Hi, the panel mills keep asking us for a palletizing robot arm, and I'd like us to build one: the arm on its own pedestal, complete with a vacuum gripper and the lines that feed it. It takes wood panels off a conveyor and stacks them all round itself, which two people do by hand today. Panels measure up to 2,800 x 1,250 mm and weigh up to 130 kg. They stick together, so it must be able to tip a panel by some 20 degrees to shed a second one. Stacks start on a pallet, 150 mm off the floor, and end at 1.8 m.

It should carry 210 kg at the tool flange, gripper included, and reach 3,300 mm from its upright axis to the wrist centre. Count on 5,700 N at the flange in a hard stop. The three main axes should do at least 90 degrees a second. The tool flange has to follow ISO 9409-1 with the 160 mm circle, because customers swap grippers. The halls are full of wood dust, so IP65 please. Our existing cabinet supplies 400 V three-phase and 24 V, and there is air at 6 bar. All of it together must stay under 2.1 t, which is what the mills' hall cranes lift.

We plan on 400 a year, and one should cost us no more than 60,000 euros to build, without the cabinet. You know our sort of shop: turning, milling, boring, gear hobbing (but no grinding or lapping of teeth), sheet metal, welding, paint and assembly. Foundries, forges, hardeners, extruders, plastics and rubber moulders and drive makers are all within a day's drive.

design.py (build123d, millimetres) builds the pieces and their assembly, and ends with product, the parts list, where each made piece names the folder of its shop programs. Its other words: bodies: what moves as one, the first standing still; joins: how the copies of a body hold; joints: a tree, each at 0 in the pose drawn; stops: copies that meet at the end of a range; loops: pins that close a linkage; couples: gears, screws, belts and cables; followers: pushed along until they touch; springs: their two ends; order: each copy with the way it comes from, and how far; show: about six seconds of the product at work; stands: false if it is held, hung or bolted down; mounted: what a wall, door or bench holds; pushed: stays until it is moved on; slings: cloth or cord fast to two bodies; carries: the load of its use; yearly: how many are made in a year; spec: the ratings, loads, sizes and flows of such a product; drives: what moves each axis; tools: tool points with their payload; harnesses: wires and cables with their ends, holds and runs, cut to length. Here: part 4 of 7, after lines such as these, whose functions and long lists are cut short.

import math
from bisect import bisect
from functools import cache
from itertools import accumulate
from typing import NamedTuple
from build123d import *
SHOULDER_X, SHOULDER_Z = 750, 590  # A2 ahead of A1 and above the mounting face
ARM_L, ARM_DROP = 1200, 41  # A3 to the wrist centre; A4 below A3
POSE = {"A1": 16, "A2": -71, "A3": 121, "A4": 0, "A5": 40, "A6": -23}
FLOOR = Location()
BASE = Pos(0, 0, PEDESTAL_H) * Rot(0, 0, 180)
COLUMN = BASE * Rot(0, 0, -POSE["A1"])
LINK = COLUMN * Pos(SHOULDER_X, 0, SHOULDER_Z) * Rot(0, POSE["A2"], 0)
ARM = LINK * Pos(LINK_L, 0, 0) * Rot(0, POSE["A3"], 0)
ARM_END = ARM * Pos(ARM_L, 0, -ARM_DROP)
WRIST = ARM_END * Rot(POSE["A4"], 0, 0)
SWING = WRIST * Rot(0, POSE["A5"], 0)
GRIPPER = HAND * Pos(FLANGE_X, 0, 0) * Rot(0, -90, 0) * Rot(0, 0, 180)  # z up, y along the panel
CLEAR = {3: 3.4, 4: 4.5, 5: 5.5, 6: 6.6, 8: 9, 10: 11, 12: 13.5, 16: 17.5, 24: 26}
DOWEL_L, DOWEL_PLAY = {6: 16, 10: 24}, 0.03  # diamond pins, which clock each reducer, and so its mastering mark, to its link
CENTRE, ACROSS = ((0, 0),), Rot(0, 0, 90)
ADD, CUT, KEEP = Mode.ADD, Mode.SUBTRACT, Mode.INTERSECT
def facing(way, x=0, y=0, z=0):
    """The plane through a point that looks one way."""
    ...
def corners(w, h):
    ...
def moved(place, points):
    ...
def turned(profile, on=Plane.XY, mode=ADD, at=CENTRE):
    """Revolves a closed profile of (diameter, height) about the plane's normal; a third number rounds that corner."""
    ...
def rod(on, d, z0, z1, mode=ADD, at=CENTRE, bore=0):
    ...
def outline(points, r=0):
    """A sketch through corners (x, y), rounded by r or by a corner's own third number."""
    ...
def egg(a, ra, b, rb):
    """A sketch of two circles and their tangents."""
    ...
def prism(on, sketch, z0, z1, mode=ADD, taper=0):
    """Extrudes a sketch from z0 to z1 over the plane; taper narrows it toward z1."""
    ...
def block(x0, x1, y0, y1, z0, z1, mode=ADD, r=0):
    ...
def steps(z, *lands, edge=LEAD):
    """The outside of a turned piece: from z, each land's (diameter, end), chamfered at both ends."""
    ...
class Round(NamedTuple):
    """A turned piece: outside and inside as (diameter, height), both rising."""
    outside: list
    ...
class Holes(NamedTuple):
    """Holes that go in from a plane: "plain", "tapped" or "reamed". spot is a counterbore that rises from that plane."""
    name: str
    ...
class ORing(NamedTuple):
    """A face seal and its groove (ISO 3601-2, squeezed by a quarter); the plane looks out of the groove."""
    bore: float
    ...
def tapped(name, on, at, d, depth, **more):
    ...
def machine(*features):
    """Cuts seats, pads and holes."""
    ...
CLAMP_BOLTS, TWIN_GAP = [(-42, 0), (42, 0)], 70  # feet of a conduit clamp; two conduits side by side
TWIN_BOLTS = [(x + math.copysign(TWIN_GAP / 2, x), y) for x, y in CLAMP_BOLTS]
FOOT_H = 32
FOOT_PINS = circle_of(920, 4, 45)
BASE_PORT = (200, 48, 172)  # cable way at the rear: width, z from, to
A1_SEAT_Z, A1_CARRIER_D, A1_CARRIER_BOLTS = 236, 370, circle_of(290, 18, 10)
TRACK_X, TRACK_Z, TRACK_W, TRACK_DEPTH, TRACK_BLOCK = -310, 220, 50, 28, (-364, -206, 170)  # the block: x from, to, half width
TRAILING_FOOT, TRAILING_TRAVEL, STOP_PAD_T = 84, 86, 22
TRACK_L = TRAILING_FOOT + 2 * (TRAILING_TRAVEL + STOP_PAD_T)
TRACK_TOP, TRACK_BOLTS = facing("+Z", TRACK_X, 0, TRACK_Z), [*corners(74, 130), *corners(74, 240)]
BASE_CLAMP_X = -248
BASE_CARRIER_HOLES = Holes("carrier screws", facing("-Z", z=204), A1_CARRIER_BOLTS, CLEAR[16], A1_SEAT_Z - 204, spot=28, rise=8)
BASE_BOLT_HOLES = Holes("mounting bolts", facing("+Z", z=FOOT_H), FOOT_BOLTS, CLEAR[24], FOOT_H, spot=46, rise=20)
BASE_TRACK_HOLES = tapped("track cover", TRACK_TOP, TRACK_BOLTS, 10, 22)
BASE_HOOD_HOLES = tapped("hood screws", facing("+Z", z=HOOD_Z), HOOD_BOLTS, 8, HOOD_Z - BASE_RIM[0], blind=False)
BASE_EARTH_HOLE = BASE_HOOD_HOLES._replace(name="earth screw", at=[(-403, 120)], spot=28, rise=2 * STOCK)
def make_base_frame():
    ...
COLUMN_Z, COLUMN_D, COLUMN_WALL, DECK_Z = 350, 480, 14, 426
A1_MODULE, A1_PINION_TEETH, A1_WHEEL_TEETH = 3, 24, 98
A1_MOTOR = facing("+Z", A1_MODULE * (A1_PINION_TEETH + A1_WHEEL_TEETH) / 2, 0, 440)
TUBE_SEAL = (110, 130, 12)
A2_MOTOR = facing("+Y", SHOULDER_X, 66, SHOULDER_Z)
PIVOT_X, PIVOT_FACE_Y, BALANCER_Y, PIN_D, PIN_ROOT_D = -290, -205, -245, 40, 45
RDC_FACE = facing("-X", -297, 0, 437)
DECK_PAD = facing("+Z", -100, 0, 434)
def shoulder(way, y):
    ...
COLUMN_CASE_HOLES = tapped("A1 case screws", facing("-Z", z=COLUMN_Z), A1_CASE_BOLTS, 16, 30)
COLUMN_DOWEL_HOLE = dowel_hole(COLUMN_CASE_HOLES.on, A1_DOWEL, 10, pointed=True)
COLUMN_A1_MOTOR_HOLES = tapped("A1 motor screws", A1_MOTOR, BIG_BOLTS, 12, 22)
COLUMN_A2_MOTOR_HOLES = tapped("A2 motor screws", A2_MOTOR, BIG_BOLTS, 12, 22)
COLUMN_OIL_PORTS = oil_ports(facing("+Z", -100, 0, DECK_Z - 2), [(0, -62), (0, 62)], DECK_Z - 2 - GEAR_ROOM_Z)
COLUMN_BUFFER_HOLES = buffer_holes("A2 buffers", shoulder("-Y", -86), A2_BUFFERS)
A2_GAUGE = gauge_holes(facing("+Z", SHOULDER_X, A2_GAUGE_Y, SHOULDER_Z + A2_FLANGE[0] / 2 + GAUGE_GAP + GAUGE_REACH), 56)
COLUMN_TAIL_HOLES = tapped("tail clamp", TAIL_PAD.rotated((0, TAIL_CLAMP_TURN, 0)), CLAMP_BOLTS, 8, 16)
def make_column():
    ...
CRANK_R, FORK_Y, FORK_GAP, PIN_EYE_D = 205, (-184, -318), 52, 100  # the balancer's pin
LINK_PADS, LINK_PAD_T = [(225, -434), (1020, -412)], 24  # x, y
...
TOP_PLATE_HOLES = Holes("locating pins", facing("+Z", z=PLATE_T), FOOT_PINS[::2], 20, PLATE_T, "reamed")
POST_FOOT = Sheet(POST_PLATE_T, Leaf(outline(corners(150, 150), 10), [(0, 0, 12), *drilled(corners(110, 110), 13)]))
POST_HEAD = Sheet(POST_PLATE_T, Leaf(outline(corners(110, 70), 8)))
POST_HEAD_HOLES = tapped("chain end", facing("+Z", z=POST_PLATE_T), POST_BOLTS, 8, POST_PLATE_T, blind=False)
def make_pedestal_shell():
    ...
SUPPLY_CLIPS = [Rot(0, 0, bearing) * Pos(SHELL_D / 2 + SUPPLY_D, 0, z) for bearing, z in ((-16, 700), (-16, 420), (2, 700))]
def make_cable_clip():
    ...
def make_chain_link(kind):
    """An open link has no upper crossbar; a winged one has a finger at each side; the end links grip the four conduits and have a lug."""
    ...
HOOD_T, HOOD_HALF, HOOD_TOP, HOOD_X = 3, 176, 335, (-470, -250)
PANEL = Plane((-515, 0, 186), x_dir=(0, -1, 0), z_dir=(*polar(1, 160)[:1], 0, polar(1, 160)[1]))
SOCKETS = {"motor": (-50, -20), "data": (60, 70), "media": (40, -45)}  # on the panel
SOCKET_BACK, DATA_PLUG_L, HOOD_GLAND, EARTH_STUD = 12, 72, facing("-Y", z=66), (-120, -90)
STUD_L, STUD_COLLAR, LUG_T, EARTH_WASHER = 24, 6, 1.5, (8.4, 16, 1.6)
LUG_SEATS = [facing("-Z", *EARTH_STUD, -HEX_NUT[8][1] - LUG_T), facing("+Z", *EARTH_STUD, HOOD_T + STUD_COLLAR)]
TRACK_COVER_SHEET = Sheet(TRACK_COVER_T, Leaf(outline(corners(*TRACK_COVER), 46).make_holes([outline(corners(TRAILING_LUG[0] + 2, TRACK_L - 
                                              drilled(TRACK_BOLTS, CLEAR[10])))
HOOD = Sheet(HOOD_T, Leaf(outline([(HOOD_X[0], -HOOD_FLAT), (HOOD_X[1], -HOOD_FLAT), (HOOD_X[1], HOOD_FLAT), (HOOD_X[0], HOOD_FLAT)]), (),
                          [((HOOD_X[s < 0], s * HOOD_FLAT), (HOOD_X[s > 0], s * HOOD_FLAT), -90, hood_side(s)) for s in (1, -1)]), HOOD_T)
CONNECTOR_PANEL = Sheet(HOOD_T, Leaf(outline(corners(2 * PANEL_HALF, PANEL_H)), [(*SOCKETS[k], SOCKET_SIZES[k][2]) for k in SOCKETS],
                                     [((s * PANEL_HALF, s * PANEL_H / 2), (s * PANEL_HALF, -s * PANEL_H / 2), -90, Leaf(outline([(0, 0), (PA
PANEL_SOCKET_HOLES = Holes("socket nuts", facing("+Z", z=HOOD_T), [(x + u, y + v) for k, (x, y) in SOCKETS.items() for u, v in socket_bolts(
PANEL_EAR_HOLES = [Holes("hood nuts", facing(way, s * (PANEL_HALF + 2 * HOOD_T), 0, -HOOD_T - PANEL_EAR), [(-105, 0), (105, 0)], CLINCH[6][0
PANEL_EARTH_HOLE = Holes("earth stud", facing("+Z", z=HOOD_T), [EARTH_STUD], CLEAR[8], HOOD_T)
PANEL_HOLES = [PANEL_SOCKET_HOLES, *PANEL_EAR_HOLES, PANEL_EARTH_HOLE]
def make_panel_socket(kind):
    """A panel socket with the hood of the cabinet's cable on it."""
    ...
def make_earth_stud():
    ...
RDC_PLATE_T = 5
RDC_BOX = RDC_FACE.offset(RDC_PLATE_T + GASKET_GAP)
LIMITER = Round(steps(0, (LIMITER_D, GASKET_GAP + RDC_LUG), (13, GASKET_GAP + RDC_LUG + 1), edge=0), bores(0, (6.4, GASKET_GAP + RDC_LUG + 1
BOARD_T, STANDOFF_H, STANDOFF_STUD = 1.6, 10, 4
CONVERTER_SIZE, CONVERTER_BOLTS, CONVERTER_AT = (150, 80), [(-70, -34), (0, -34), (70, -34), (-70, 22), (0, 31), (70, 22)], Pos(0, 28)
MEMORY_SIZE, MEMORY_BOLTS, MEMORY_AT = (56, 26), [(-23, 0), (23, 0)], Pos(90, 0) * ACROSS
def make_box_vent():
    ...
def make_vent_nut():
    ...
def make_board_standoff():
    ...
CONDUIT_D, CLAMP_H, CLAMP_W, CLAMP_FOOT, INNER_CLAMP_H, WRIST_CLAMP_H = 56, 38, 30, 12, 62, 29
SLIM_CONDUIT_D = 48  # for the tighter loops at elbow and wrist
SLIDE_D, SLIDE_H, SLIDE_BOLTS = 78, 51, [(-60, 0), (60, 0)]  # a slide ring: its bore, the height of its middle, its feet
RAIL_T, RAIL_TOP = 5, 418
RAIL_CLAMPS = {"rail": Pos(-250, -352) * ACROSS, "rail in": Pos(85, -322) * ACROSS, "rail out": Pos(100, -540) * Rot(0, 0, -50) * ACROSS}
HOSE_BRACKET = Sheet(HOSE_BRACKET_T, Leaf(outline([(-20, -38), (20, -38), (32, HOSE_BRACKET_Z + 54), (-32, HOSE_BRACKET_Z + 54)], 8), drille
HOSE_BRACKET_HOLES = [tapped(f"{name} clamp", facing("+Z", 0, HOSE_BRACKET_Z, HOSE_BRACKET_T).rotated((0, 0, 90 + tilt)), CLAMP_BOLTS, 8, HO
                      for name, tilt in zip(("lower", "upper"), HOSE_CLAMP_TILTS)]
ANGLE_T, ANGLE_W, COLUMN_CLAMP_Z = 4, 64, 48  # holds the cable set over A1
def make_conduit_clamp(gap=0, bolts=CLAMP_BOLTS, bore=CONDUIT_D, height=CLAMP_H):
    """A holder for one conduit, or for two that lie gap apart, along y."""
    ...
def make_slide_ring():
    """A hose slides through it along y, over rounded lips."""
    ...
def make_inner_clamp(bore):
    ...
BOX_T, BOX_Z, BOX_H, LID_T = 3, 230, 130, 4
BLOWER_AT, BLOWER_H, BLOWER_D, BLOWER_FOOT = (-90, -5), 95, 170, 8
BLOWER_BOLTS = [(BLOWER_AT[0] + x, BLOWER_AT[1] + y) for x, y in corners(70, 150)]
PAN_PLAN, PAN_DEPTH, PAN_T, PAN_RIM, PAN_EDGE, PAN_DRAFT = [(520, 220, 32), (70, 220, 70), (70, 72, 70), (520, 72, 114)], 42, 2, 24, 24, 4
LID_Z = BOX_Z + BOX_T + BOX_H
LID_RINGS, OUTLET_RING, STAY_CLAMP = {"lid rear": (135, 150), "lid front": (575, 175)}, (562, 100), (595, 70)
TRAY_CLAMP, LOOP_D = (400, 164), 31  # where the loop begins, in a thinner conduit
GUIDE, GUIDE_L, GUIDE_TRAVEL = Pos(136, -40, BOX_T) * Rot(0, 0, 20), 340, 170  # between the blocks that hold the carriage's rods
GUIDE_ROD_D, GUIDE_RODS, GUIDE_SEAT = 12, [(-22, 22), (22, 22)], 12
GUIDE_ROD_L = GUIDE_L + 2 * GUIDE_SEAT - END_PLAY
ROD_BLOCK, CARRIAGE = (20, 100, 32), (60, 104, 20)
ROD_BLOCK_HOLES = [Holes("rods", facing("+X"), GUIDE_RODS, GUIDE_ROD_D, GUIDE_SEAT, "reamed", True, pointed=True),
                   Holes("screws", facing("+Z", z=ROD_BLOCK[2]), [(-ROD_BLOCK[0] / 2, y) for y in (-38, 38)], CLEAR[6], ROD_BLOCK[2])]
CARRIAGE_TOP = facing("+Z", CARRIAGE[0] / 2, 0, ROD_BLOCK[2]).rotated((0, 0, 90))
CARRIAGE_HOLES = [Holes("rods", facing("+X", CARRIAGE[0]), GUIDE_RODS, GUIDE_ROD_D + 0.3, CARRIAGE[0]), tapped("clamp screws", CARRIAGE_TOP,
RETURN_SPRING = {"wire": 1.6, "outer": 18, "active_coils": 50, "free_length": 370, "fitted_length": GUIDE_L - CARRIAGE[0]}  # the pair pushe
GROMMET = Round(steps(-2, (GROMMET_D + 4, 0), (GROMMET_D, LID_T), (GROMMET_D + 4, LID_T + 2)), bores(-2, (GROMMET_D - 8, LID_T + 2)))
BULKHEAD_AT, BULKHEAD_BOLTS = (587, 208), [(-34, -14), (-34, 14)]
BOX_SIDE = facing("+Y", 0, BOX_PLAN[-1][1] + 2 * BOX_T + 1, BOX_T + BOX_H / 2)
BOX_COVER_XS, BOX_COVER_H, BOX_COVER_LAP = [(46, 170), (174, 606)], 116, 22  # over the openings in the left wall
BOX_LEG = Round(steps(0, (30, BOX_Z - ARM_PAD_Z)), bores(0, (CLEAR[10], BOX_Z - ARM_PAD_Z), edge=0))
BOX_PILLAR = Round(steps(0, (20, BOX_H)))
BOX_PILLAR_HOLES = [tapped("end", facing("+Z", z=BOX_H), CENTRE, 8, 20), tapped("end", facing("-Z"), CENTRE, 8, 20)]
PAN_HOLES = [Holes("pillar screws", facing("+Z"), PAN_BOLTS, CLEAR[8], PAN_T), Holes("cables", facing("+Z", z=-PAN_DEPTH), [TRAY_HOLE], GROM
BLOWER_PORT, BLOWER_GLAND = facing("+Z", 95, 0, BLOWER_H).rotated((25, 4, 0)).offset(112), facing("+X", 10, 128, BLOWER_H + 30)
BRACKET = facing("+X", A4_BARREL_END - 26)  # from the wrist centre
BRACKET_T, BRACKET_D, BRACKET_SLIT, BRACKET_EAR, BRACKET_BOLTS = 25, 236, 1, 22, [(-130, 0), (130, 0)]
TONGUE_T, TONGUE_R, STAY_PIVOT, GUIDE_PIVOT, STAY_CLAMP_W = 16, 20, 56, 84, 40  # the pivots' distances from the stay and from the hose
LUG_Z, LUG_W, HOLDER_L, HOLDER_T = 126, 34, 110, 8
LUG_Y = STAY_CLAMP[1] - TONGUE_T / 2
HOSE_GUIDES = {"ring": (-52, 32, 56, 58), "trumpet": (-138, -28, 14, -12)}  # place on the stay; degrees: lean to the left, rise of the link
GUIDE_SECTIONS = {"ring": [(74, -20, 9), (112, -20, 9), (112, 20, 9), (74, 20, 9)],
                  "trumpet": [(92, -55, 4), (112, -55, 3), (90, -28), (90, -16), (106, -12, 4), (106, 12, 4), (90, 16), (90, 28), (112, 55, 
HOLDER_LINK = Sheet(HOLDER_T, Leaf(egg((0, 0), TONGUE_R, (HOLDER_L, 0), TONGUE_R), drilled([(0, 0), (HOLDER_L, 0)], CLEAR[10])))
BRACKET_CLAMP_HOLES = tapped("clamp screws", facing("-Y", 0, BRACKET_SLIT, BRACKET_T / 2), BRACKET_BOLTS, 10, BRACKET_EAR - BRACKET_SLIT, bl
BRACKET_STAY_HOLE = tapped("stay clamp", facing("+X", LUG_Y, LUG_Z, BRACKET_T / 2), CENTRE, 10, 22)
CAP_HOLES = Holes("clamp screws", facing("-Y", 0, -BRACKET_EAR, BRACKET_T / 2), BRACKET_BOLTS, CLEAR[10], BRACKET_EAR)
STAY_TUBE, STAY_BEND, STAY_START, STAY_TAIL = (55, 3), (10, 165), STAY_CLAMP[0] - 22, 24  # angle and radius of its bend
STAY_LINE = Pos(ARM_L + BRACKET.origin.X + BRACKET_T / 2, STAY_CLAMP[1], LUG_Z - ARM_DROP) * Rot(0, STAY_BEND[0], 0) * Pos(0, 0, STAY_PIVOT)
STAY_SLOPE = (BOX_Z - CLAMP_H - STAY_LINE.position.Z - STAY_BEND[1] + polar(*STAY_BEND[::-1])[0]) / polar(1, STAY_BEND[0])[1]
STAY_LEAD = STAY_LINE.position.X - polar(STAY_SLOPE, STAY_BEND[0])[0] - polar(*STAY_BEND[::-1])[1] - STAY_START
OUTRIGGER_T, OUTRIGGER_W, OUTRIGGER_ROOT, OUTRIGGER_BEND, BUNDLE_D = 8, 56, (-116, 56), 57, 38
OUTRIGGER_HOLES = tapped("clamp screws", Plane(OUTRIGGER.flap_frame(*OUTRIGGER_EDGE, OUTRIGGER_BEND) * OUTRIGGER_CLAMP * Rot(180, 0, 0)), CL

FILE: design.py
def half_ring(side):
    """Half of the clamp round the A4 reducer, with its ears."""
    reach = BRACKET_BOLTS[1][0] + 13
    with BuildSketch() as half:
        Circle(BRACKET_D / 2)
        Rectangle(2 * reach, 2 * BRACKET_EAR)
        if side > 0:
            add(outline([(LUG_Y, 80), (LUG_Y, LUG_Z + 16, 4), (LUG_Y - LUG_W, LUG_Z + 16, 12), (LUG_Y - 3 * LUG_W, 80)]))
        Circle(A4_BARREL_D / 2, mode=CUT)
        with Locations((0, side * (BRACKET_SLIT - 200))):
            Rectangle(600, 400, mode=CUT)
        fillet([v for v in half.vertices() if abs(math.hypot(v.X, v.Y) - BRACKET_D / 2) < 0.01], 7)
    return half.sketch.face()


def make_wrist_bracket():
    sketch = half_ring(1)
    with BuildPart() as bracket:
        prism(Plane.XY, sketch, 0, BRACKET_T)
        machine(BRACKET_CLAMP_HOLES, BRACKET_STAY_HOLE)
    return bracket.part


def make_bracket_cap():
    sketch = half_ring(-1)
    with BuildPart() as cap:
        prism(Plane.XY, sketch, 0, BRACKET_T)
        machine(CAP_HOLES)
    return cap.part


def make_box_stay():
    (d, wall), (angle, r) = STAY_TUBE, STAY_BEND
    with BuildPart() as stay:
        with BuildLine(Plane.XZ):
            first = JernArc(Line((0, 0), (STAY_LEAD, 0)) @ 1, (1, 0), r, -angle)
            Line(first @ 1, first @ 1 + (first % 1) * (STAY_SLOPE + STAY_TAIL))
        with BuildSketch(Plane.YZ):
            Circle(d / 2)
            Circle(d / 2 - wall, mode=CUT)
        sweep()
    return stay.part


def make_stay_clamp():
    """A slit collar on x with its clamping screw, and a tongue toward z."""
    d, half = STAY_TUBE[0], STAY_CLAMP_W / 2
    with BuildPart() as clamp:
        Round(steps(-half, (d + 15, half), edge=2)).revolve(Plane.YZ)
        prism(Plane.XZ, egg((0, 0), TONGUE_R - 3, (0, STAY_PIVOT), TONGUE_R), -TONGUE_T / 2, TONGUE_T / 2)
        prism(Plane.XY, egg((0, -20), 14, (0, -40), 11), -16, 16)
        rod(Plane.XY, 13, -24, -16, at=[(0, -40)])
        block(-half, half, -36, 0, -1, 1, CUT)
        rod(Plane.YZ, d, -half, half, CUT)
        rod(Plane.XZ, CLEAR[10], -TONGUE_T, TONGUE_T, CUT, [(0, STAY_PIVOT)])
    return clamp.part


def make_hose_guide(kind):
    """The hose slides through it along x, above the pivot of its tongue."""
    with BuildPart() as guide:
        turned(GUIDE_SECTIONS[kind], facing("+X", z=GUIDE_PIVOT))
        prism(Plane.XZ, egg((0, 0), TONGUE_R, (0, 28), 11), -TONGUE_T / 2, TONGUE_T / 2)
        rod(Plane.XZ, CLEAR[10], -TONGUE_T, TONGUE_T, CUT)
    return guide.part


def pan_form(wall):
    """The pan's inside, grown by a wall."""
    with BuildPart() as form:
        prism(Plane.XY, Face(outline(PAN_PLAN).outer_wire().offset_2d(wall)) if wall else outline(PAN_PLAN), 0, -PAN_DEPTH - wall, taper=PAN_DRAFT)
        fillet(form.edges().group_by(Axis.Z)[0], PAN_EDGE + wall)
    return form.part


def make_box_pan():
    outside, inside = pan_form(PAN_T), pan_form(0)
    with BuildPart() as pan:
        prism(Plane.XY, Face(outline(PAN_PLAN).outer_wire().offset_2d(PAN_RIM)), -PAN_T, 0)
        add(outside)
        add(inside, mode=CUT)
        machine(*PAN_HOLES)
    return pan.part


def make_round(piece, *holes):
    with BuildPart() as part:
        piece.revolve()
        if holes:
            machine(*holes)
    return part.part


def make_rod_block():
    long, wide, high = ROD_BLOCK
    with BuildPart() as part:
        block(-long, 0, -wide / 2, wide / 2, 0, high)
        machine(*ROD_BLOCK_HOLES)
    return part.part


def make_hose_carriage():
    long, wide, high = CARRIAGE
    with BuildPart() as carriage:
        block(0, long, -wide / 2, wide / 2, ROD_BLOCK[2] - high, ROD_BLOCK[2])
        machine(*CARRIAGE_HOLES)
    return carriage.part


def make_guide_rod():
    with BuildPart() as part:
        Round(steps(0, (GUIDE_ROD_D, GUIDE_ROD_L))).revolve()
    return part.part


def make_return_spring():
    with BuildPart() as spring:
        rod(Plane.XY, RETURN_SPRING["outer"], 0, RETURN_SPRING["fitted_length"], bore=RETURN_SPRING["outer"] - 2 * RETURN_SPRING["wire"])
    return spring.part


def make_vacuum_blower():
    axis = facing("+X", z=BLOWER_H)
    with BuildPart() as blower:
        turned([(0, -195), (BLOWER_D, -195, 24), (BLOWER_D, -115), (BLOWER_D - 42, -112), (BLOWER_D - 42, 55), (BLOWER_D + 14, 58, 14), (BLOWER_D + 14, 132, 24), (0, 132)], axis)
        for a in range(-60, 241, 20):  # cooling fins
            prism(axis, Rot(0, 0, a) * outline([(60, -2), (BLOWER_D / 2 - 4, -2), (BLOWER_D / 2 - 4, 2), (60, 2)]), -114, -48)
        block(-48, 48, -88, 88, 0, BLOWER_FOOT, r=8)
        block(-24, 24, -40, 40, 0, 50)
        block(-22, 10, 50, 146, BLOWER_H + 6, BLOWER_H + 54, r=4)  # terminal box
        rod(BLOWER_PORT, 52, -40, 0)
        Round(steps(0, (24, 36), (36, 70), edge=2)).revolve(facing("+X", *BLOWER_PORT.offset(-16).origin))  # relief valve: lets cooling air in while the cups are shut
        rod(Plane.XY, CLEAR[8], 0, BLOWER_FOOT, CUT, [(x - BLOWER_AT[0], y - BLOWER_AT[1]) for x, y in BLOWER_BOLTS])
    return blower.part


# The valve unit comes on its plate, piped and wired; -y is up the arm's side.
VALVE_PLATE_T, VALVE_YS, VALVE_BLOCK_X, VALVE_BLOCK_H, FITTING_L = 6, (-76, -48, 2), (-122, -14), 58, 28
VALVE_PORTS = [facing("+X", VALVE_BLOCK_X[1] + FITTING_L, y, 44) for y in VALVE_YS]
VALVE_INLETS = [facing("-Y", x, y, 34) for x, y in ((-80, -125), (32, -146), (-36, -125))]
REGULATOR_AT, SWITCH_AT, JUNCTION_AT, SOLENOIDS_AT = (32, -120), (-40, 30), (-74, -84), [(VALVE_BLOCK_X[1] - 6, y) for y in (-32, -8, 16)]
VALVE_GRIP, G_QUARTER = 24, (13.16, 1.337)  # what each M4 screw passes through; G1/4
SOLENOID_BOLTS, JUNCTION_BOLTS, REGULATOR_BOLTS = [(-10, 0), (-34, 0)], corners(70, 44)[::2], corners(43, 43)[::2]
VALVE_THREADS = [tapped("valve screws", facing("+Z", z=VALVE_BLOCK_H), [p for at in SOLENOIDS_AT for p in moved(Pos(*at), SOLENOID_BOLTS)] + moved(Pos(*JUNCTION_AT), JUNCTION_BOLTS), 4, 10),
                 tapped("regulator screws", facing("+Z", *REGULATOR_AT, VALVE_PLATE_T), REGULATOR_BOLTS, 4, VALVE_PLATE_T, blind=False)]
SWITCH_SEAT, FITTING_SEATS = facing("+Y", *SWITCH_AT, 40), [port.offset(-FITTING_L) for port in VALVE_PORTS]
VALVE_OUTLETS = [tapped("air port", seat, CENTRE, G_QUARTER[0], 10, fine=G_QUARTER[1]) for seat in (SWITCH_SEAT, *FITTING_SEATS)]
BULKHEAD_PORTS, BULKHEAD_OUTLETS = ([facing(way, x, y, 26) for y in (-22, 0, 22)] for way, x in (("+X", 30), ("-X", -22)))  # three separate ways


def make_valve_unit():
    """The plate, and the block that holds the air ways."""
    x0, x1 = VALVE_BLOCK_X
    with BuildPart() as unit:
        prism(Plane.XY, outline([(x0 - 4, -130), (-10, -130), (0, -150), (62, -150), (62, -90), (18, -70), (18, 40), (x0 - 4, 40)], 6), 0, VALVE_PLATE_T)
        block(x0, x1, VALVE_INLETS[0].origin.Y, SWITCH_AT[1], VALVE_PLATE_T, VALVE_BLOCK_H, r=6)
        rod(facing("+X", 0, REGULATOR_AT[1] + 10, 34), 22, x1 - 8, REGULATOR_AT[0] - 26)  # from the regulator
        for x in (-108, -84):  # silencers
            Round(steps(0, (12, 6), (17, 26), edge=2)).revolve(facing("+Y", x, SWITCH_AT[1], 36))
        rod(Plane.XY, CLEAR[8], 0, VALVE_PLATE_T, CUT, VALVE_BOLTS)
        machine(*VALVE_THREADS, *VALVE_OUTLETS)
    return unit.part


def make_solenoid_valve():
    with BuildPart() as valve:
        block(-44, 0, -10, 10, 0, VALVE_GRIP, r=2)
        rod(facing("+X", z=13), 12, -52, -40)
        block(-96, -50, -11, 11, 0, 32, r=4)  # coil
        rod(Plane.XY, CLEAR[4], 0, VALVE_GRIP, CUT, SOLENOID_BOLTS)
    return valve.part


def make_valve_junction_box():
    with BuildPart() as box:
        prism(Plane.XY, outline(corners(88, 62), 6), 0, 44)
        chamfer(box.edges().group_by(Axis.Z)[-1], 3)
        prism(Plane.XY, outline(corners(92, 66), 8), 28, 32)  # rim of its lid
        machine(Holes("screws", facing("+Z", z=VALVE_GRIP), JUNCTION_BOLTS, CLEAR[4], VALVE_GRIP, spot=8, rise=20))
    return box.part


def make_valve_fitting():
    with BuildPart() as fitting:
        Round(steps(-8, (G_QUARTER[0], 0), (17, FITTING_L - 6), (14, FITTING_L - 3), (19, FITTING_L), edge=0.5)).revolve()
        hexagon(19, 3, 12)
    return fitting.part


def make_filter_regulator():
    with BuildPart() as regulator:
        prism(Plane.XY, outline(corners(52, 52), 6), 0, 54)
        Round(steps(54, (16, 62), (50, 84), edge=2)).revolve()  # gauge
        rod(Plane.XY, 42, 82, 84, CUT)
        turned([(0, 26), (48, 26), (48, 42), (40, 44), (40, 122, 12), (10, 122), (10, 138), (0, 138)], facing("+X", z=28))  # bowl and drain
        machine(Holes("screws", facing("+Z", z=VALVE_GRIP), REGULATOR_BOLTS, CLEAR[4], VALVE_GRIP, spot=10, rise=30))
    return regulator.part


def make_pressure_switch():
    with BuildPart() as switch:
        rod(Plane.XY, G_QUARTER[0], -8, 22)
        hexagon(24, 0, 16)
        block(-14, 46, -22, 22, 22, 80, r=5)
        chamfer(switch.edges().group_by(Axis.Z)[-1], 3)
        rod(Plane.XY, 16, 80, 86, at=[(16, 0)])  # setting screw
    return switch.part


def make_air_manifold():
    with BuildPart() as manifold:
        block(-22, 30, -34, 34, 0, 48, r=3)
        block(-44, -20, -24, 24, 0, 8)
        rod(Plane.XY, CLEAR[6], 0, 8, CUT, BULKHEAD_BOLTS)
    return manifold.part


# ---------------------------------------------------------------- Vacuum gripper (origin on the tool flange)
ADAPTER_T, BEAM_Y, HANGER_X, RAIL_X, HANGER_H, PORT_D = 20, 130, 160, 280, 70, 24
BAR_YS, FRAME_L = [420 * k for k in range(-3, 4)], 2600
CUP_XS, CUP_D, CUP_H, CUP_THREAD = [70 * k - 455 for k in range(14)], 66, 46, G_QUARTER
HANGER_BOLTS = [(0, -18), (0, 18)]
TOOL_BOLTS, TOOL_PIN = [(-y, -x) for x, y in TOOL_CIRCLE[1::2]], (0, -TOOL_CIRCLE[0][0])
ADAPTER = Sheet(ADAPTER_T, Leaf(outline(corners(280, 2 * BEAM_Y + 60), 20), [(0, 0, 100)]))
ADAPTER_HOLES = [Holes("flange screws", facing("-Z"), [(x, -y) for x, y in TOOL_BOLTS], CLEAR[10], ADAPTER_T), Holes("locating pin", facing("+Z", z=ADAPTER_T), [TOOL_PIN], 10, ADAPTER_T, "reamed")]
BEAM_BOLTS = [(s * HANGER_X, v) for s in (-1, 1) for _, v in HANGER_BOLTS]
CROSS_BEAM = BoxTube(80, 70, 5, 2 * HANGER_X + 60, [Holes("hanger screws", facing("-Z", z=-35), BEAM_BOLTS, CLEAR[10], 5), Holes("for the key", facing("+Z", z=35), BEAM_BOLTS, 18, 5)])
HANGER_SIZE = (60, 70)
HANGER_HOLES = tapped("hanger screws", facing("+Z", z=HANGER_H), HANGER_BOLTS, 10, 24)
CENTRE_BEAM, SADDLE = BoxTube(200, 50, 3, FRAME_L), Sheet(15, Leaf(outline(corners(2 * HANGER_X + 80, 90), 8), drilled([(-70, 0), (0, 0), (70, 0)], 50)))  # the hangers stand on two saddles across the beam
UNIT_BOLTS, UNIT_HALF, UNIT_FOOT, VALVE_Y = [(0, -88), (0, 88)], 100, 6, -1000
UNIT_PAD = Sheet(12, Leaf(outline(corners(48, 2 * UNIT_HALF), 6), [(0, 0, PORT_D)]))  # keeps the screws out of the vacuum
UNIT_PAD_HOLES = tapped("unit screws", facing("+Z", z=UNIT_PAD.t), UNIT_BOLTS, 6, UNIT_PAD.t, blind=False)
ZONE_RING = ORing(30, 3, facing("-Z"))
VACUUM_RAIL = BoxTube(80, 40, 3, FRAME_L, [Holes("to the bars", facing("-Z", z=-20), [(y, 0) for y in BAR_YS], PORT_D, 3), Holes("from the valve", facing("+Z", VALVE_Y, 0, 20), CENTRE, PORT_D, 3)])
BAR_CUP_HOLES = tapped("cups", facing("-Z", z=-20), [(x, 0) for x in CUP_XS], CUP_THREAD[0], 5, blind=False, fine=CUP_THREAD[1])
SUCTION_BAR = BoxTube(50, 40, 5, 980, [BAR_CUP_HOLES, Holes("from one rail", facing("+Z", z=20), [(RAIL_X, 0)], PORT_D, 5)])  # turned round, a bar belongs to the other zone
BEAM_Z = -ADAPTER_T - CROSS_BEAM.h / 2
HANGER_Z = BEAM_Z - CROSS_BEAM.h / 2 - HANGER_H
BAR_TOP = HANGER_Z - SADDLE.t - CENTRE_BEAM.h
BOOM_X, BOOM_YS, DISTRIBUTOR_Y, TANK_Y = -440, (BAR_YS[0], BAR_YS[3]), -590, -900
HOSE_PAD_AT = (-240, 60)  # its clamp takes the pull of the hoses off the fittings
BOOM_MID = (BOOM_YS[0] + HOSE_PAD_AT[1]) / 2
BOOM = BoxTube(60, 60, 4, HOSE_PAD_AT[1] - BOOM_YS[0] + 60)
SENSOR_BOLTS = [(0, -16), (0, 16)]
BOOM_POST = BoxTube(50, 50, 4, 210, [tapped("sensor", facing("-Z", z=-25), [(v, u) for u, v in SENSOR_BOLTS], 6, 4, blind=False)])  # these holes also vent it for welding
GUSSET = Sheet(8, Leaf(outline([(0, 0), (520, 0), (520, -10), (30, -110), (0, -110)])))
BOOM_Z = BAR_TOP + BOOM_POST.length + BOOM.h / 2
HOSE_PAD = Sheet(15, Leaf(outline([(x, y) for x, ys in ((BOOM_X - BOOM.w / 2 - HOSE_PAD_AT[0], (25, -25)), (56, (-25, 25))) for y in ys], 6)))
HOSE_PAD_HOLES = tapped("clamp screws", facing("+Z", z=HOSE_PAD.t), CLAMP_BOLTS, 8, HOSE_PAD.t, blind=False)
ZONE_PORT, ZONE_PLUG, ZONE_AIR = facing("-X", -62, 0, 30), facing("+Y", 0, 46, 48), facing("+Y", 26, 46, 56)
CUP_ORIFICE = 1  # with a third of the cups open, the rest keep 180 mbar
FILTER_Z, SENSOR_PLUG = -58, facing("+Z", -70, 0, 30)
DISTRIBUTOR_INLET, DISTRIBUTOR_PLUG, DISTRIBUTOR_AIR = facing("+Y", 50, 75, -20), facing("+Y", 125, 70, -6), facing("+Y", 125, 70, -34)
DISTRIBUTOR_TANK_PORT, TANK_PORT = facing("-Z", 50, 0, -52), facing("+Y", 50, 190, -128)
DISTRIBUTOR_LEADS = [*(facing("-Z", x, 56, -56) for x in (112, 138)), facing("-Z", 112, 20, -56)]
DISTRIBUTOR_OUTLETS = [facing("+Y", 225, 80, FILTER_Z - 20), Plane((268, -62, FILTER_Z - 28), x_dir=(1, 1, 0), z_dir=(2, -2, -1))]


def make_hanger():
    with BuildPart() as hanger:
        Box(*HANGER_SIZE, HANGER_H, align=(Align.CENTER, Align.CENTER, Align.MIN))
        machine(HANGER_HOLES)
    return hanger.part


def make_suction_cup():
    with BuildPart() as cup:
        turned([(7, -4), (CUP_ORIFICE, -4), (CUP_ORIFICE, -7), (CUP_THREAD[0], -7), (CUP_THREAD[0], 0), (22, 0), (22, 10), (40, 12), (CUP_D - 6, 22), (44, 31), (CUP_D, CUP_H - 2), (CUP_D, CUP_H), (CUP_D - 5, CUP_H), (36, 31), (7, 18)])
    return cup.part


def make_zone_valve():
    with BuildPart() as valve:
        block(-34, 34, -UNIT_HALF, UNIT_HALF, 0, UNIT_FOOT, r=6)
        block(-44, 44, -46, 46, UNIT_FOOT, 72, r=8)
        rod(ZONE_PORT, 42, -20, 0)
        rod(facing("+X", z=38), 58, 40, 128)  # solenoid
        rod(Plane.XY, PORT_D, 0, 42, CUT)
        rod(Plane.XY, CLEAR[6], 0, UNIT_FOOT, CUT, UNIT_BOLTS)
        machine(ZONE_RING)
    return valve.part


def make_vacuum_distributor():
    """Filter with its blow-off valve, vacuum switch and junction box in one; its foot lies on x = 0."""
    with BuildPart() as unit:
        prism(Plane.YZ, outline(corners(2 * UNIT_HALF, 50), 6), 0, UNIT_FOOT)
        Round(steps(4, (64, 190), edge=4)).revolve(facing("+X", z=DISTRIBUTOR_INLET.origin.Z))
        Round(steps(165, (112, 235), (122, 255), (108, 290), edge=8)).revolve(facing("+X", z=FILTER_Z + 14))
        block(98, 152, 0, 70, -56, 10, r=4)
        for port, d in ((DISTRIBUTOR_INLET, 52), *((p, 42) for p in DISTRIBUTOR_OUTLETS)):
            rod(port, d, -70, 0)
        rod(Plane.YZ, CLEAR[6], 0, UNIT_FOOT, CUT, [(v, u) for u, v in UNIT_BOLTS])
    return unit.part


def make_blow_off_tank():
    with BuildPart() as tank:
        prism(Plane.YZ, outline([(-UNIT_HALF, 22), (UNIT_HALF, 22), (UNIT_HALF, -130), (-UNIT_HALF, -130)], 6), 0, UNIT_FOOT)
        turned([(0, -480), (108, -480, 36), (108, 0, 36), (0, 0)], TANK_PORT)
        rod(Plane.YZ, CLEAR[6], 0, UNIT_FOOT, CUT, [(v, u) for u, v in UNIT_BOLTS])
    return tank.part


def make_panel_sensor():
    """It looks down past the frame's edge; its bracket's foot lies on x = 0."""
    x, _, top = SENSOR_PLUG.origin
    with BuildPart() as sensor:
        prism(Plane.YZ, outline(corners(40, 56), 5), -UNIT_FOOT, 0)
        block(x, 0, 14, 20, -22, 22)
        block(x - 20, x + 20, -14, 14, top - 110, top, r=4)
        rod(facing("-Z", x, 0, top - 110), 22, 0, 10)  # lens
        rod(Plane.YZ, CLEAR[6], -UNIT_FOOT, 0, CUT, SENSOR_BOLTS)
    return sensor.part


# ---------------------------------------------------------------- Places
def on(frame, plane, z=0, spin=0):
    """The place of a piece that stands on a plane of a link, z above it and turned by spin."""
    return frame * plane.location * Pos(0, 0, z) * Rot(0, 0, spin)


def keyed(place, key, d, z):
    return place * key_seat(key, d, z).location


def set_on(place, d, z, length):
    """A set screw whose tip bears on a shaft."""
    return on(place, facing("+Y", z=z), d / 2 + length)


LEFT, RIGHT, AHEAD, BEHIND = facing("+Y"), facing("-Y"), facing("+X"), facing("-X")
MOTOR = {"A1": on(COLUMN, A1_MOTOR, spin=90), "A2": on(COLUMN, A2_MOTOR, spin=180), "A3": on(ARM, A3_MOTOR, spin=180),
         "A4": on(ARM, WRIST_MOTORS) * Pos(*SHAFT_LINES[0]), "A5": on(ARM, WRIST_MOTORS) * Pos(*SHAFT_LINES[1]), "A6": on(ARM_END, BEHIND, HOUSING_SPIGOT - HOUSING_X)}
A1_PINION_AT = MOTOR["A1"] * Pos(0, 0, A1_PINION_Z)
A1_INPUT_AT = COLUMN * Rot(0, 0, 180 / A1_WHEEL_TEETH)
A1_WHEEL_AT = A1_INPUT_AT * Pos(0, 0, A1_GEAR_Z)
MITRE_TURN, PINION_TURN = 180 / A6_MITRE[1], 90 / WRIST_PINION_TEETH  # bring the teeth into mesh
CENTRE_TURN = (MITRE_TURN - POSE["A5"]) % (2 * MITRE_TURN)
ROTOR = {**MOTOR, "A4": MOTOR["A4"] * Rot(0, 0, PINION_TURN), "A5": MOTOR["A5"] * Rot(0, 0, -PINION_TURN), "A6": MOTOR["A6"] * Rot(0, 0, -CENTRE_TURN)}
CENTRE_AT = on(ARM_END, AHEAD, spin=CENTRE_TURN)
SHAFT_LINE = {"A4": on(ARM, facing("+X", z=SHAFT_OFFSET - ARM_DROP), spin=-PINION_TURN), "A5": on(ARM, facing("+X", z=-SHAFT_OFFSET - ARM_DROP), spin=PINION_TURN)}
PINION_AT = {axis: line * Pos(0, 0, ARM_FRONT) for axis, line in SHAFT_LINE.items()}
CONNECTING_AT = [line * Pos(0, 0, CONNECTING_X[0]) for line in SHAFT_LINE.values()]
STUBS = [on(place, end, -STUB_L) for place in CONNECTING_AT for end in (facing("+Z"), facing("-Z", z=CONNECTING_L))]
HUBS = [*STUBS, *(on(stub, facing("-Z"), JAW_GAP) for stub in STUBS)]  # on the stubs; then on the motors and pinions
COUPLING_AT = CENTRE_AT * Pos(0, 0, CENTRE_X - COUPLING_L / 2)
CARTRIDGES = [on(WRIST, RIGHT), on(SWING, facing("-Y", A6_APEX_X))]
GEAR_SHAFTS = [on(SWING, facing("-Y", x)) for x in (0, A6_APEX_X)]
IDLER_AT = on(SWING, facing("-Y", IDLER_X), spin=180 / IDLER_TEETH)
A5_INPUT_AT = on(WRIST, LEFT, spin=180 / A5_MITRE[1])
A6_INPUT_AT = on(SWING, facing("+X", A6_APEX_X), spin=MITRE_TURN)
SMALL_BEARINGS = [*(place * Pos(0, 0, z) for place in PINION_AT.values() for z in PINION_BEARINGS), *(place * Pos(0, 0, z) for place in CARTRIDGES for z in CARTRIDGE_BEARINGS),
                  IDLER_AT * Pos(0, 0, IDLER_BEARING_Y)]
SHAFT_KEYS = [*(keyed(stub, KEY_6, SHAFT_D, END_KEY) for stub in STUBS),
              keyed(CENTRE_AT, KEY_6, SHAFT_D, CENTRE_X + END_KEY), *(keyed(on(WRIST, AHEAD), KEY_6, *seat) for seat in HOLLOW_KEYS),
              *(keyed(place, KEY_6, SHAFT_D, END_KEY - PINION_TAIL) for place in PINION_AT.values())]
BEVEL_KEYS = [keyed(CENTRE_AT, KEY_5, BEVEL_SEAT_D, -BEVEL_KEY), *(keyed(place, KEY_5, BEVEL_SEAT_D, BEVEL_KEY) for place in GEAR_SHAFTS)]
DRUM_COVER_AT, SIDE_COVER_AT = on(SWING, LEFT, DRUM_COVER_Y), on(SWING, RIGHT, CHEEK_Y[1])
PIVOT = on(COLUMN, facing("-Y", PIVOT_X, BALANCER_Y, SHOULDER_Z))
CRANK_PIN_AT = on(LINK, facing("-Y", 0, FORK_Y[1], CRANK_R))
PLAIN_BEARINGS = [place * Pos(0, 0, -PLAIN_BEARING[2] / 2) for place in (PIVOT, on(ROD_END, RIGHT))]
OIL_PLUGS = [*COLUMN_OIL_PORTS.places(COLUMN), *(p for ports in LINK_OIL_PORTS for p in ports.places(LINK)), *SIDE_COVER_PORT.places(SIDE_COVER_AT), *HEAD_PORTS["drain"].places(CYLINDER),
             *(p for port in HOUSING_OIL_PORTS for p in port.places(on(ARM_END, HOUSING))), *(p for port in BODY_OIL_PORTS for p in port.places(WRIST)),
             *SWING_OIL_PORT.places(SWING), *A1_DRAIN.places(COLUMN), *HEAD_PORTS["test"].places(CYLINDER), *DRUM_COVER_PORT.places(DRUM_COVER_AT)]

GAUGES = [on(frame, holes[0].on) for frame, holes in ((COLUMN, A1_GAUGE), (COLUMN, A2_GAUGE), (LINK, A3_GAUGE), (SWING, A5_GAUGE))]
DOWEL_SEATS = [on(frame, hole.on, -hole.depth) * Pos(*hole.at[0]) for frame, hole in (
    (COLUMN, COLUMN_DOWEL_HOLE), (LINK, LINK_DOWEL_HOLE), (ARM, ARM_DOWEL_HOLES[0]),
    *((on(ARM_END, HOUSING), hole) for hole in HOUSING_DOWEL_HOLES), (WRIST, BODY_DOWEL_HOLE), (SWING, SWING_DOWEL_HOLE))]
DOWEL_CENTRES = [(seat.inverse() * joint).position for seat, joint in zip(DOWEL_SEATS, (COLUMN, LINK, ARM, *[WRIST] * 4))]
CASE_DOWELS = [seat * Rot(0, 0, math.degrees(math.atan2(c.Y, c.X))) for seat, c in zip(DOWEL_SEATS, DOWEL_CENTRES)]  # each diamond is relieved toward its spigot
TRACK = on(BASE, TRACK_TOP, -TRACK_DEPTH)
BUFFERS = COLUMN_BUFFER_HOLES.places(COLUMN) + ARM_BUFFER_HOLES.places(ARM)
PANEL_AT = on(BASE, PANEL)
SOCKET_AT = {kind: PANEL_AT * Pos(*p, HOOD_T) for kind, p in SOCKETS.items()}
RDC_AT, RDC_PLATE_AT = on(COLUMN, RDC_BOX), on(COLUMN, RDC_FACE)
CONVERTER, MEMORY = (RDC_PLATE_AT * Pos(0, 0, RDC_PLATE_T + STANDOFF_H) * place for place in (CONVERTER_AT, MEMORY_AT))
RAIL_AT = COLUMN * Pos(0, 0, RAIL_TOP - RAIL_T)
HOSE_BRACKETS = [on(LINK, holes.on) for holes in LINK_PAD_HOLES]
INNER_CLAMPS = [*(on(LINK, facing("+Y", x, y + LINK_PAD_T), spin=90) for x, y in LINK_PADS), on(COLUMN, facing("+X", -INNER_CLAMP_H, 0, DECK_PAD.origin.Z + COLUMN_CLAMP_Z)),
                on(BASE, facing("-Z", BASE_CLAMP_X, 0, BASE_PORT[2]), spin=90)]
TRAY_AT, LID_AT = ARM * Pos(0, 0, BOX_Z), ARM * Pos(0, 0, LID_Z)
BLOWER, VALVES, MANIFOLD = LID_AT * Pos(*BLOWER_AT, LID_T), on(ARM, VALVE_FACE), TRAY_AT * Pos(*BULKHEAD_AT, BOX_T)
BOX_COVERS_AT = [on(TRAY_AT, BOX_SIDE) * Pos(sum(xs) / 2, 0) for xs in BOX_COVER_XS]
BRACKET_AT = on(ARM_END, BRACKET)
STAY_AT = ARM * STAY_LINE
STAY_CLAMPS = [STAY_AT * Rot(180, 0, 0), *(STAY_AT * Pos(x, 0) * Rot(-lean, 0, 0) for x, lean, _, _ in HOSE_GUIDES.values())]
HOLDER_ARMS = [clamp * Pos(0, 0, STAY_PIVOT) * Rot(0, -rise, 0) for clamp, (_, _, rise, _) in zip(STAY_CLAMPS[1:], HOSE_GUIDES.values())]
HOSE_GUIDE_AT = {kind: arm * Pos(HOLDER_L, 0) * Rot(0, rise + dip, 0) for arm, (kind, (_, _, rise, dip)) in zip(HOLDER_ARMS, HOSE_GUIDES.items())}
HOLDER_JOINTS = [*HOLDER_ARMS, *HOSE_GUIDE_AT.values()]
GUIDE_AT, HOSE_PAD_TOP = TRAY_AT * GUIDE, GRIPPER * Pos(*HOSE_PAD_AT, BOOM_Z - BOOM.h / 2)
RETURN_SPRINGS = CARRIAGE_HOLES[0].places(GUIDE_AT)
# Each conduit holder: its piece, its place, and the sheet between it and its nuts (0 where its screws go into tapped holes).
OUTRIGGER_AT = on(WRIST, AHEAD, BODY_X + BODY_FLANGE_T)
HOLDERS = {**{name: ("Conduit clamp", on(bracket, holes.on), 0) for name, bracket, holes in zip(("link foot", "link head"), HOSE_BRACKETS, HOSE_BRACKET_HOLES)},
           "outrigger": ("Supply clamp", on(OUTRIGGER_AT, OUTRIGGER_HOLES.on), 0), "tail": ("Conduit clamp", on(COLUMN, COLUMN_TAIL_HOLES.on), 0),
           **{name: ("Conduit clamp", RAIL_AT * Pos(0, 0, RAIL_T) * place, RAIL_T) for name, place in RAIL_CLAMPS.items()},
           "tray": ("Loop clamp", TRAY_AT * Pos(*TRAY_CLAMP, BOX_T) * ACROSS, BOX_T), "stay": ("Conduit clamp", TRAY_AT * Pos(*STAY_CLAMP) * Rot(180, 0, 90), BOX_T),
           "carriage": ("Supply clamp", on(GUIDE_AT, CARRIAGE_TOP), 0), **{name: ("Slide ring", LID_AT * Pos(*at, LID_T) * ACROSS, LID_T) for name, at in LID_RINGS.items()},
           "outlet": ("Slide ring", TRAY_AT * Pos(*OUTLET_RING, BOX_T) * ACROSS, BOX_T), "arm": ("Twin clamp", on(ARM, ARM_CLAMP_FACE), 0),
           "fork": ("Wrist clamp", on(SIDE_COVER_AT, SIDE_COVER_CLAMP_HOLES.on), 0), "boom": ("Wrist clamp", HOSE_PAD_TOP, 0)}
HOLDER_BOLTS = {"Conduit clamp": CLAMP_BOLTS, "Loop clamp": CLAMP_BOLTS, "Supply clamp": CLAMP_BOLTS, "Wrist clamp": CLAMP_BOLTS, "Slide ring": SLIDE_BOLTS, "Twin clamp": TWIN_BOLTS}
HOLDERS_AT = {kind: {name: place for name, (piece, place, _) in HOLDERS.items() if piece == kind} for kind in HOLDER_BOLTS}
CLAMP_FEET = [place * Pos(*p) for piece, place, _ in HOLDERS.values() for p in HOLDER_BOLTS[piece]]
CLAMP_NUTS = [on(place, facing("-Z", *p, -t)) for piece, place, t in HOLDERS.values() if t for p in HOLDER_BOLTS[piece]]
ADAPTER_AT = GRIPPER * Pos(0, 0, -ADAPTER_T)
BEAMS = [GRIPPER * Pos(0, s * BEAM_Y, BEAM_Z) for s in (-1, 1)]
ZONES = [GRIPPER * Rot(0, 0, turn) for turn in (180, 0)]
VACUUM_RAILS = [zone * Pos(RAIL_X, 0, BAR_TOP + VACUUM_RAIL.h / 2) * ACROSS for zone in ZONES]
CENTRE_BEAM_AT = GRIPPER * Pos(0, 0, BAR_TOP + CENTRE_BEAM.h / 2) * ACROSS
BARS = [GRIPPER * Pos(0, y, BAR_TOP - SUCTION_BAR.h / 2) * Rot(0, 0, 180 * (abs(y) < 600)) for y in BAR_YS]
BOOM_AT = GRIPPER * Pos(BOOM_X, BOOM_MID, BOOM_Z) * ACROSS
BOOM_POSTS = [GRIPPER * Pos(BOOM_X, y, BAR_TOP + BOOM_POST.length / 2) for y in BOOM_YS]
GUSSETS = [on(post, facing(way, 16 - s * GUSSET.t / 2, s * BOOM_POST.w / 2, BOOM_POST.length / 2), spin=spin) for post, way, s, spin in zip(BOOM_POSTS, ("+X", "-X"), (1, -1), (0, 180))]
SENSOR = BOOM_POSTS[0] * Pos(-BOOM_POST.h / 2, 0)
ZONE_VALVES = [zone * Pos(RAIL_X, VALVE_Y, BAR_TOP + VACUUM_RAIL.h + UNIT_PAD.t) for zone in ZONES]
DISTRIBUTOR, TANK = (GRIPPER * Pos(BOOM_X + BOOM.w / 2 + UNIT_PAD.t, y, BOOM_Z) for y in (DISTRIBUTOR_Y, TANK_Y))
UNIT_PADS = [foot * Pos(0, 0, -UNIT_PAD.t) for foot in (*ZONE_VALVES, DISTRIBUTOR * Rot(0, 90, 0), TANK * Rot(0, 90, 0))]


def tube_ends(places, tube):
    return [place * Rot(0, 0, turn) * Pos(tube.length / 2, 0, 0) for place in places for turn in (0, 180)]


if __name__ == "__main__":
    cable_clip = make_cable_clip()
    chain_shelf = make_sheet(CHAIN_SHELF)
    shelf_arm = make_box_tube(SHELF_ARM)
    closed_link = make_chain_link("closed")
    open_link = make_chain_link("open")
    winged_link = make_chain_link("winged")
    stop_pad = make_stop_pad()
    gauge_cartridge = make_gauge_cartridge()
    bundle_clamp = make_inner_clamp(41)
    base_bolt = make_base_bolt()
    base_nut = make_nut(24)
    panel_nut = make_clinch_nut(6)
    socket_nut = make_clinch_nut(4)
    earth_nut = make_nut(8)
    main_motor_housing = make_motor_housing(MAIN_MOTOR)
    main_motor_stator = make_motor_stator(MAIN_MOTOR)
    main_motor_rotor = make_motor_rotor(MAIN_MOTOR)
    main_motor_brake = make_motor_brake(MAIN_MOTOR)
    main_motor_resolver = make_resolver(MAIN_MOTOR)
    wrist_motor_housing = make_motor_housing(SMALL_MOTOR)
    wrist_motor_stator = make_motor_stator(SMALL_MOTOR)
    wrist_motor_rotor = make_motor_rotor(SMALL_MOTOR)
    wrist_motor_brake = make_motor_brake(SMALL_MOTOR)
    wrist_motor_resolver = make_resolver(SMALL_MOTOR)
    stop_buffer = make_stop_buffer()
    oil_plug = make_oil_plug()
    connecting_shaft = make_connecting_shaft()
    shaft_stub = make_shaft_stub()
    coupling_hub = make_coupling_hub()
    coupling_spider = make_coupling_spider()
    pinion_circlip = make_circlip(CIRCLIP_20)
    pinion_seal = make_shaft_seal(*PINION_SEAL)
    shaft_bearing_outer_ring = make_outer_ring(*BEARING_6004)
    shaft_bearing_inner_ring = make_inner_ring(*BEARING_6004)
    bearing_cartridge = make_bearing_cartridge()
    gear_shaft = make_gear_shaft()
    bevel_spacer = make_round(BEVEL_SPACER)
    a6_bevel = make_mitre_gear(A6_MITRE, BEVEL_SEAT_D, KEY_5, 26, BEVEL_SEAT[1])
    carrier_o_ring = make_o_ring(A1_TUBE_RING)
    flange_o_ring = make_o_ring(A3_CARRIER_RING)
    main_motor_o_ring = make_o_ring(MAIN_MOTOR.seal)
    wrist_motor_o_ring = make_o_ring(SMALL_MOTOR.seal)
    valve_o_ring = make_o_ring(ZONE_RING)
    plain_bearing_outer_ring = make_outer_ring(*PLAIN_BEARING)
    plain_bearing_inner_ring = make_inner_ring(*PLAIN_BEARING)
    eye_spacer = make_round(EYE_SPACER)
    grease_nipple = make_grease_nipple()
    box_limiter = make_round(LIMITER)
    board_standoff = make_board_standoff()
    box_vent = make_box_vent()
    vent_nut = make_vent_nut()
    hose_bracket = make_sheet(HOSE_BRACKET, *HOSE_BRACKET_HOLES)
    inner_clamp = make_inner_clamp(CONDUIT_D)
    conduit_clamp = make_conduit_clamp()
    supply_clamp = make_conduit_clamp(bore=SLIM_CONDUIT_D)
    wrist_clamp = make_conduit_clamp(bore=BUNDLE_D, height=WRIST_CLAMP_H)
    slide_ring = make_slide_ring()
    clamp_nut = make_nut(8)
    box_leg = make_round(BOX_LEG)
    rod_block = make_rod_block()
    guide_rod = make_guide_rod()
    return_spring = make_return_spring()
    box_pillar = make_round(BOX_PILLAR, *BOX_PILLAR_HOLES)
    grommet = make_round(GROMMET)
    manifold_nut = make_nut(6)
    solenoid_valve = make_solenoid_valve()
    valve_fitting = make_valve_fitting()
    stay_clamp = make_stay_clamp()
    holder_link = make_sheet(HOLDER_LINK)
    holder_nut = make_nut(10)
    cross_beam = make_box_tube(CROSS_BEAM)
    saddle = make_sheet(SADDLE)
    beam_plug = make_tube_plug(CENTRE_BEAM)
    boom_plug = make_tube_plug(BOOM)
    boom_gusset = make_sheet(GUSSET)
    hanger = make_hanger()
    vacuum_rail = make_box_tube(VACUUM_RAIL)
    suction_bar = make_box_tube(SUCTION_BAR)
    rail_plug = make_tube_plug(VACUUM_RAIL)
    bar_plug = make_tube_plug(SUCTION_BAR)
    suction_cup = make_suction_cup()
    boom_post = make_box_tube(BOOM_POST)
    unit_pad = make_sheet(UNIT_PAD, UNIT_PAD_HOLES)
    zone_valve = make_zone_valve()
    assembly = Compound(children=[
        FLOOR * make_sheet(FLOOR_PLATE, FLOOR_PLATE_HOLES),  # Floor plate-1
        Pos(0, 0, PLATE_T) * ACROSS * make_pedestal_shell(),  # Pedestal shell-1
        BASE * Pos(0, 0, -PLATE_T) * make_sheet(TOP_PLATE, TOP_PLATE_HOLES),  # Top plate-1
        *[place * cable_clip for place in SUPPLY_CLIPS],  # Cable clip
        *[place * chain_shelf for place in SHELVES],  # Chain shelf
        *[place * shelf_arm for place in [shelf * Pos((SHELL_D + SHELF_ARM.length) / 2, 0, -SHELF_ARM.h / 2) for shelf in SHELVES[1:]]],  # Shelf arm
        POST_AT * make_sheet(POST_FOOT),  # Post foot-1
        POST_AT * Pos(0, 0, POST_H / 2) * Rot(0, 90, 0) * make_box_tube(POST),  # Chain post-1
        POST_AT * Pos(0, 0, POST_H - POST_PLATE_T) * make_sheet(POST_HEAD, POST_HEAD_HOLES),  # Post head-1
        CHAIN_AT[0] * make_chain_link("foot"),  # Foot chain link-1
        *[place * winged_link for place in LINKS_AT["winged"]],  # Winged chain link
        *[place * closed_link for place in LINKS_AT["closed"]],  # Closed chain link
        *[place * open_link for place in LINKS_AT["open"]],  # Open chain link
        CHAIN_AT[-1] * make_chain_link("head"),  # Head chain link-1
        *[place * make_cap_screw(8, 25) for place in FLOOR_PLATE_HOLES.places(FLOOR, CHAIN_LUG_T + SHELF_T) + POST_HEAD_HOLES.places(POST_AT, POST_H - POST_PLATE_T + CHAIN_LUG_T + SHELF_T)],  # Chain screw
        BASE * make_base_frame(),  # Base frame-1
        BASE * Pos(*FOOT_PINS[0], -PLATE_T) * make_dowel(20, 50),  # Base pin-1
        BASE * Pos(*FOOT_PINS[2], -PLATE_T) * Rot(0, 0, 45) * make_sword_pin(20, 50),  # Sword pin-1
        TRACK * make_trailing_stop(),  # Trailing stop-1
        *[place * stop_pad for place in [TRACK * Pos(0, s * (TRACK_L - STOP_PAD_T) / 2) for s in (-1, 1)]],  # Stop pad
        on(BASE, TRACK_TOP) * make_sheet(TRACK_COVER_SHEET),  # Track cover-1
        *[place * make_cap_screw(10, 30) for place in BASE_TRACK_HOLES.places(BASE, TRACK_COVER_T)],  # Track screw
        *[place * gauge_cartridge for place in GAUGES],  # Gauge cartridge
        *[place * make_sword_pin(10, DOWEL_L[10]) for place in CASE_DOWELS[:3]],  # Case dowel
        *[place * make_sword_pin(6, DOWEL_L[6]) for place in CASE_DOWELS[3:]],  # Wrist dowel
        *[place * make_ring(25, 44, 4) for place in BASE_BOLT_HOLES.places(BASE)],  # Base washer
        *[place * base_bolt for place in BASE_BOLT_HOLES.places(BASE, 4)],  # Base bolt
        *[place * base_nut for place in BASE_BOLT_HOLES.places(BASE, -FOOT_H - PLATE_T - 21.5)],  # Base nut
        BASE * Pos(0, 0, HOOD_TOP - HOOD_T) * make_sheet(HOOD),  # Connector hood-1
        *[place * make_cap_screw(8, 20) for place in BASE_HOOD_HOLES.places(BASE, HOOD_T)],  # Hood screw
        PANEL_AT * make_sheet(CONNECTOR_PANEL, *PANEL_HOLES),  # Connector panel-1
        *[place * panel_nut for place in [p for holes in PANEL_EAR_HOLES for p in holes.backs(PANEL_AT)]],  # Panel nut
        *[place * socket_nut for place in PANEL_SOCKET_HOLES.backs(PANEL_AT)],  # Socket nut
        *[place * make_cap_screw(6, 10) for place in [p for holes in PANEL_EAR_HOLES for p in holes.places(PANEL_AT, HOOD_T + 0.2)]],  # Panel screw
        SOCKET_AT["motor"] * make_panel_socket("motor"),  # Motor socket-1
        SOCKET_AT["data"] * make_panel_socket("data"),  # Data socket-1
        SOCKET_AT["media"] * make_panel_socket("media"),  # Media socket-1
        *[place * make_cap_screw(4, 10) for place in PANEL_SOCKET_HOLES.places(PANEL_AT, 4)],  # Socket screw
        PANEL_AT * Pos(*EARTH_STUD, HOOD_T) * make_earth_stud(),  # Earth stud-1
        *[place * earth_nut for place in [*PANEL_EARTH_HOLE.backs(PANEL_AT), *(on(PANEL_AT, seat, EARTH_WASHER[2]) for seat in LUG_SEATS)]],  # Earth nut
        *[place * make_ring(*EARTH_WASHER) for place in [on(PANEL_AT, seat) for seat in LUG_SEATS]],  # Earth washer
        *[place * make_cap_screw(8, 16) for place in BASE_EARTH_HOLE.places(BASE)],  # Earth screw
        BASE * make_a1_reducer_carrier(),  # A1 reducer carrier-1
        COLUMN * make_a1_reducer_case(),  # A1 reducer case-1
        A1_INPUT_AT * make_a1_reducer_input(),  # A1 reducer input-1
        *[place * make_cap_screw(16, 60) for place in BASE_CARRIER_HOLES.places(BASE)],  # A1 carrier screw
        *[place * make_cap_screw(16, 80) for place in COLUMN_CASE_HOLES.places(COLUMN, COLUMN_Z - SCALLOP_Z)],  # A1 case screw
        A1_WHEEL_AT * make_a1_centre_wheel(),  # A1 centre wheel-1
        *[place * make_cap_screw(8, 30) for place in A1_WHEEL_HOLES.places(A1_WHEEL_AT)],  # A1 wheel screw
        A1_PINION_AT * make_a1_pinion(),  # A1 pinion-1
        BASE * Pos(0, 0, A1_SEAT_Z) * make_cable_tube(),  # Cable tube-1
        *[place * make_cap_screw(6, 20) for place in CABLE_TUBE_HOLES.places(BASE * Pos(0, 0, A1_SEAT_Z))],  # Tube screw
        COLUMN * Pos(0, 0, DECK_Z - 3) * Rot(180, 0, 0) * make_shaft_seal(*TUBE_SEAL),  # Tube seal-1
        COLUMN * make_column(),  # Column-1
        *[place * main_motor_housing for place in (MOTOR["A1"], MOTOR["A3"])],  # Main motor housing
        *[place * main_motor_stator for place in (MOTOR["A1"], MOTOR["A3"])],  # Main motor stator
        *[place * main_motor_rotor for place in (ROTOR["A1"], ROTOR["A3"])],  # Main motor rotor
        *[place * main_motor_brake for place in (MOTOR["A1"], MOTOR["A3"])],  # Main motor brake
        *[place * main_motor_resolver for place in (MOTOR["A1"], MOTOR["A3"])],  # Main motor resolver
        MOTOR["A2"] * make_motor_housing(LONG_MOTOR),  # A2 motor housing-1
        MOTOR["A2"] * make_motor_stator(LONG_MOTOR),  # A2 motor stator-1
        ROTOR["A2"] * make_motor_rotor(LONG_MOTOR),  # A2 motor rotor-1
        MOTOR["A2"] * make_motor_brake(LONG_MOTOR),  # A2 motor brake-1
        MOTOR["A2"] * make_resolver(LONG_MOTOR),  # A2 motor resolver-1
        *[place * wrist_motor_housing for place in (MOTOR["A4"], MOTOR["A5"])],  # Wrist motor housing
        MOTOR["A6"] * make_motor_housing(INNER_MOTOR),  # A6 motor housing-1
        *[place * wrist_motor_stator for place in (MOTOR["A4"], MOTOR["A5"], MOTOR["A6"])],  # Wrist motor stator
        *[place * wrist_motor_rotor for place in (ROTOR["A4"], ROTOR["A5"], ROTOR["A6"])],  # Wrist motor rotor
        *[place * wrist_motor_brake for place in (MOTOR["A4"], MOTOR["A5"], MOTOR["A6"])],  # Wrist motor brake
        *[place * wrist_motor_resolver for place in (MOTOR["A4"], MOTOR["A5"], MOTOR["A6"])],  # Wrist motor resolver

        set_on(MOTOR["A1"], MAIN_MOTOR.shaft, PINION_SCREW_Z, 10) * make_set_screw(8, 10),  # Pinion screw-1
        *[place * make_cap_screw(10, DRAW_BOLT_L) for place in [on(MOTOR[axis], facing("-Z", z=DRAW_BOLT_Z)) for axis in ("A2", "A3")]],  # Draw bolt
        *[place * make_cap_screw(12, 35) for place in [*COLUMN_A1_MOTOR_HOLES.places(COLUMN, MAIN_MOTOR.flange_t), *COLUMN_A2_MOTOR_HOLES.places(COLUMN, MAIN_MOTOR.flange_t), *ARM_A3_MOTOR_HOLES.places(ARM, MAIN_MOTOR.flange_t)]],  # Main motor screw
        *[place * make_cap_screw(8, 25) for place in ARM_WRIST_MOTOR_HOLES.places(ARM, SMALL_MOTOR.flange_t) + HOUSING_MOTOR_HOLES.places(on(ARM_END, HOUSING), SMALL_MOTOR.flange_t)],  # Wrist motor screw
        on(COLUMN, shoulder("-Y", 0)) * make_a2_reducer_carrier(),  # A2 reducer carrier-1
        on(LINK, RIGHT) * make_a2_reducer_case(),  # A2 reducer case-1
        MOTOR["A2"] * make_input_pinion(A2_HUB_D, 74, 228),  # A2 input pinion-1
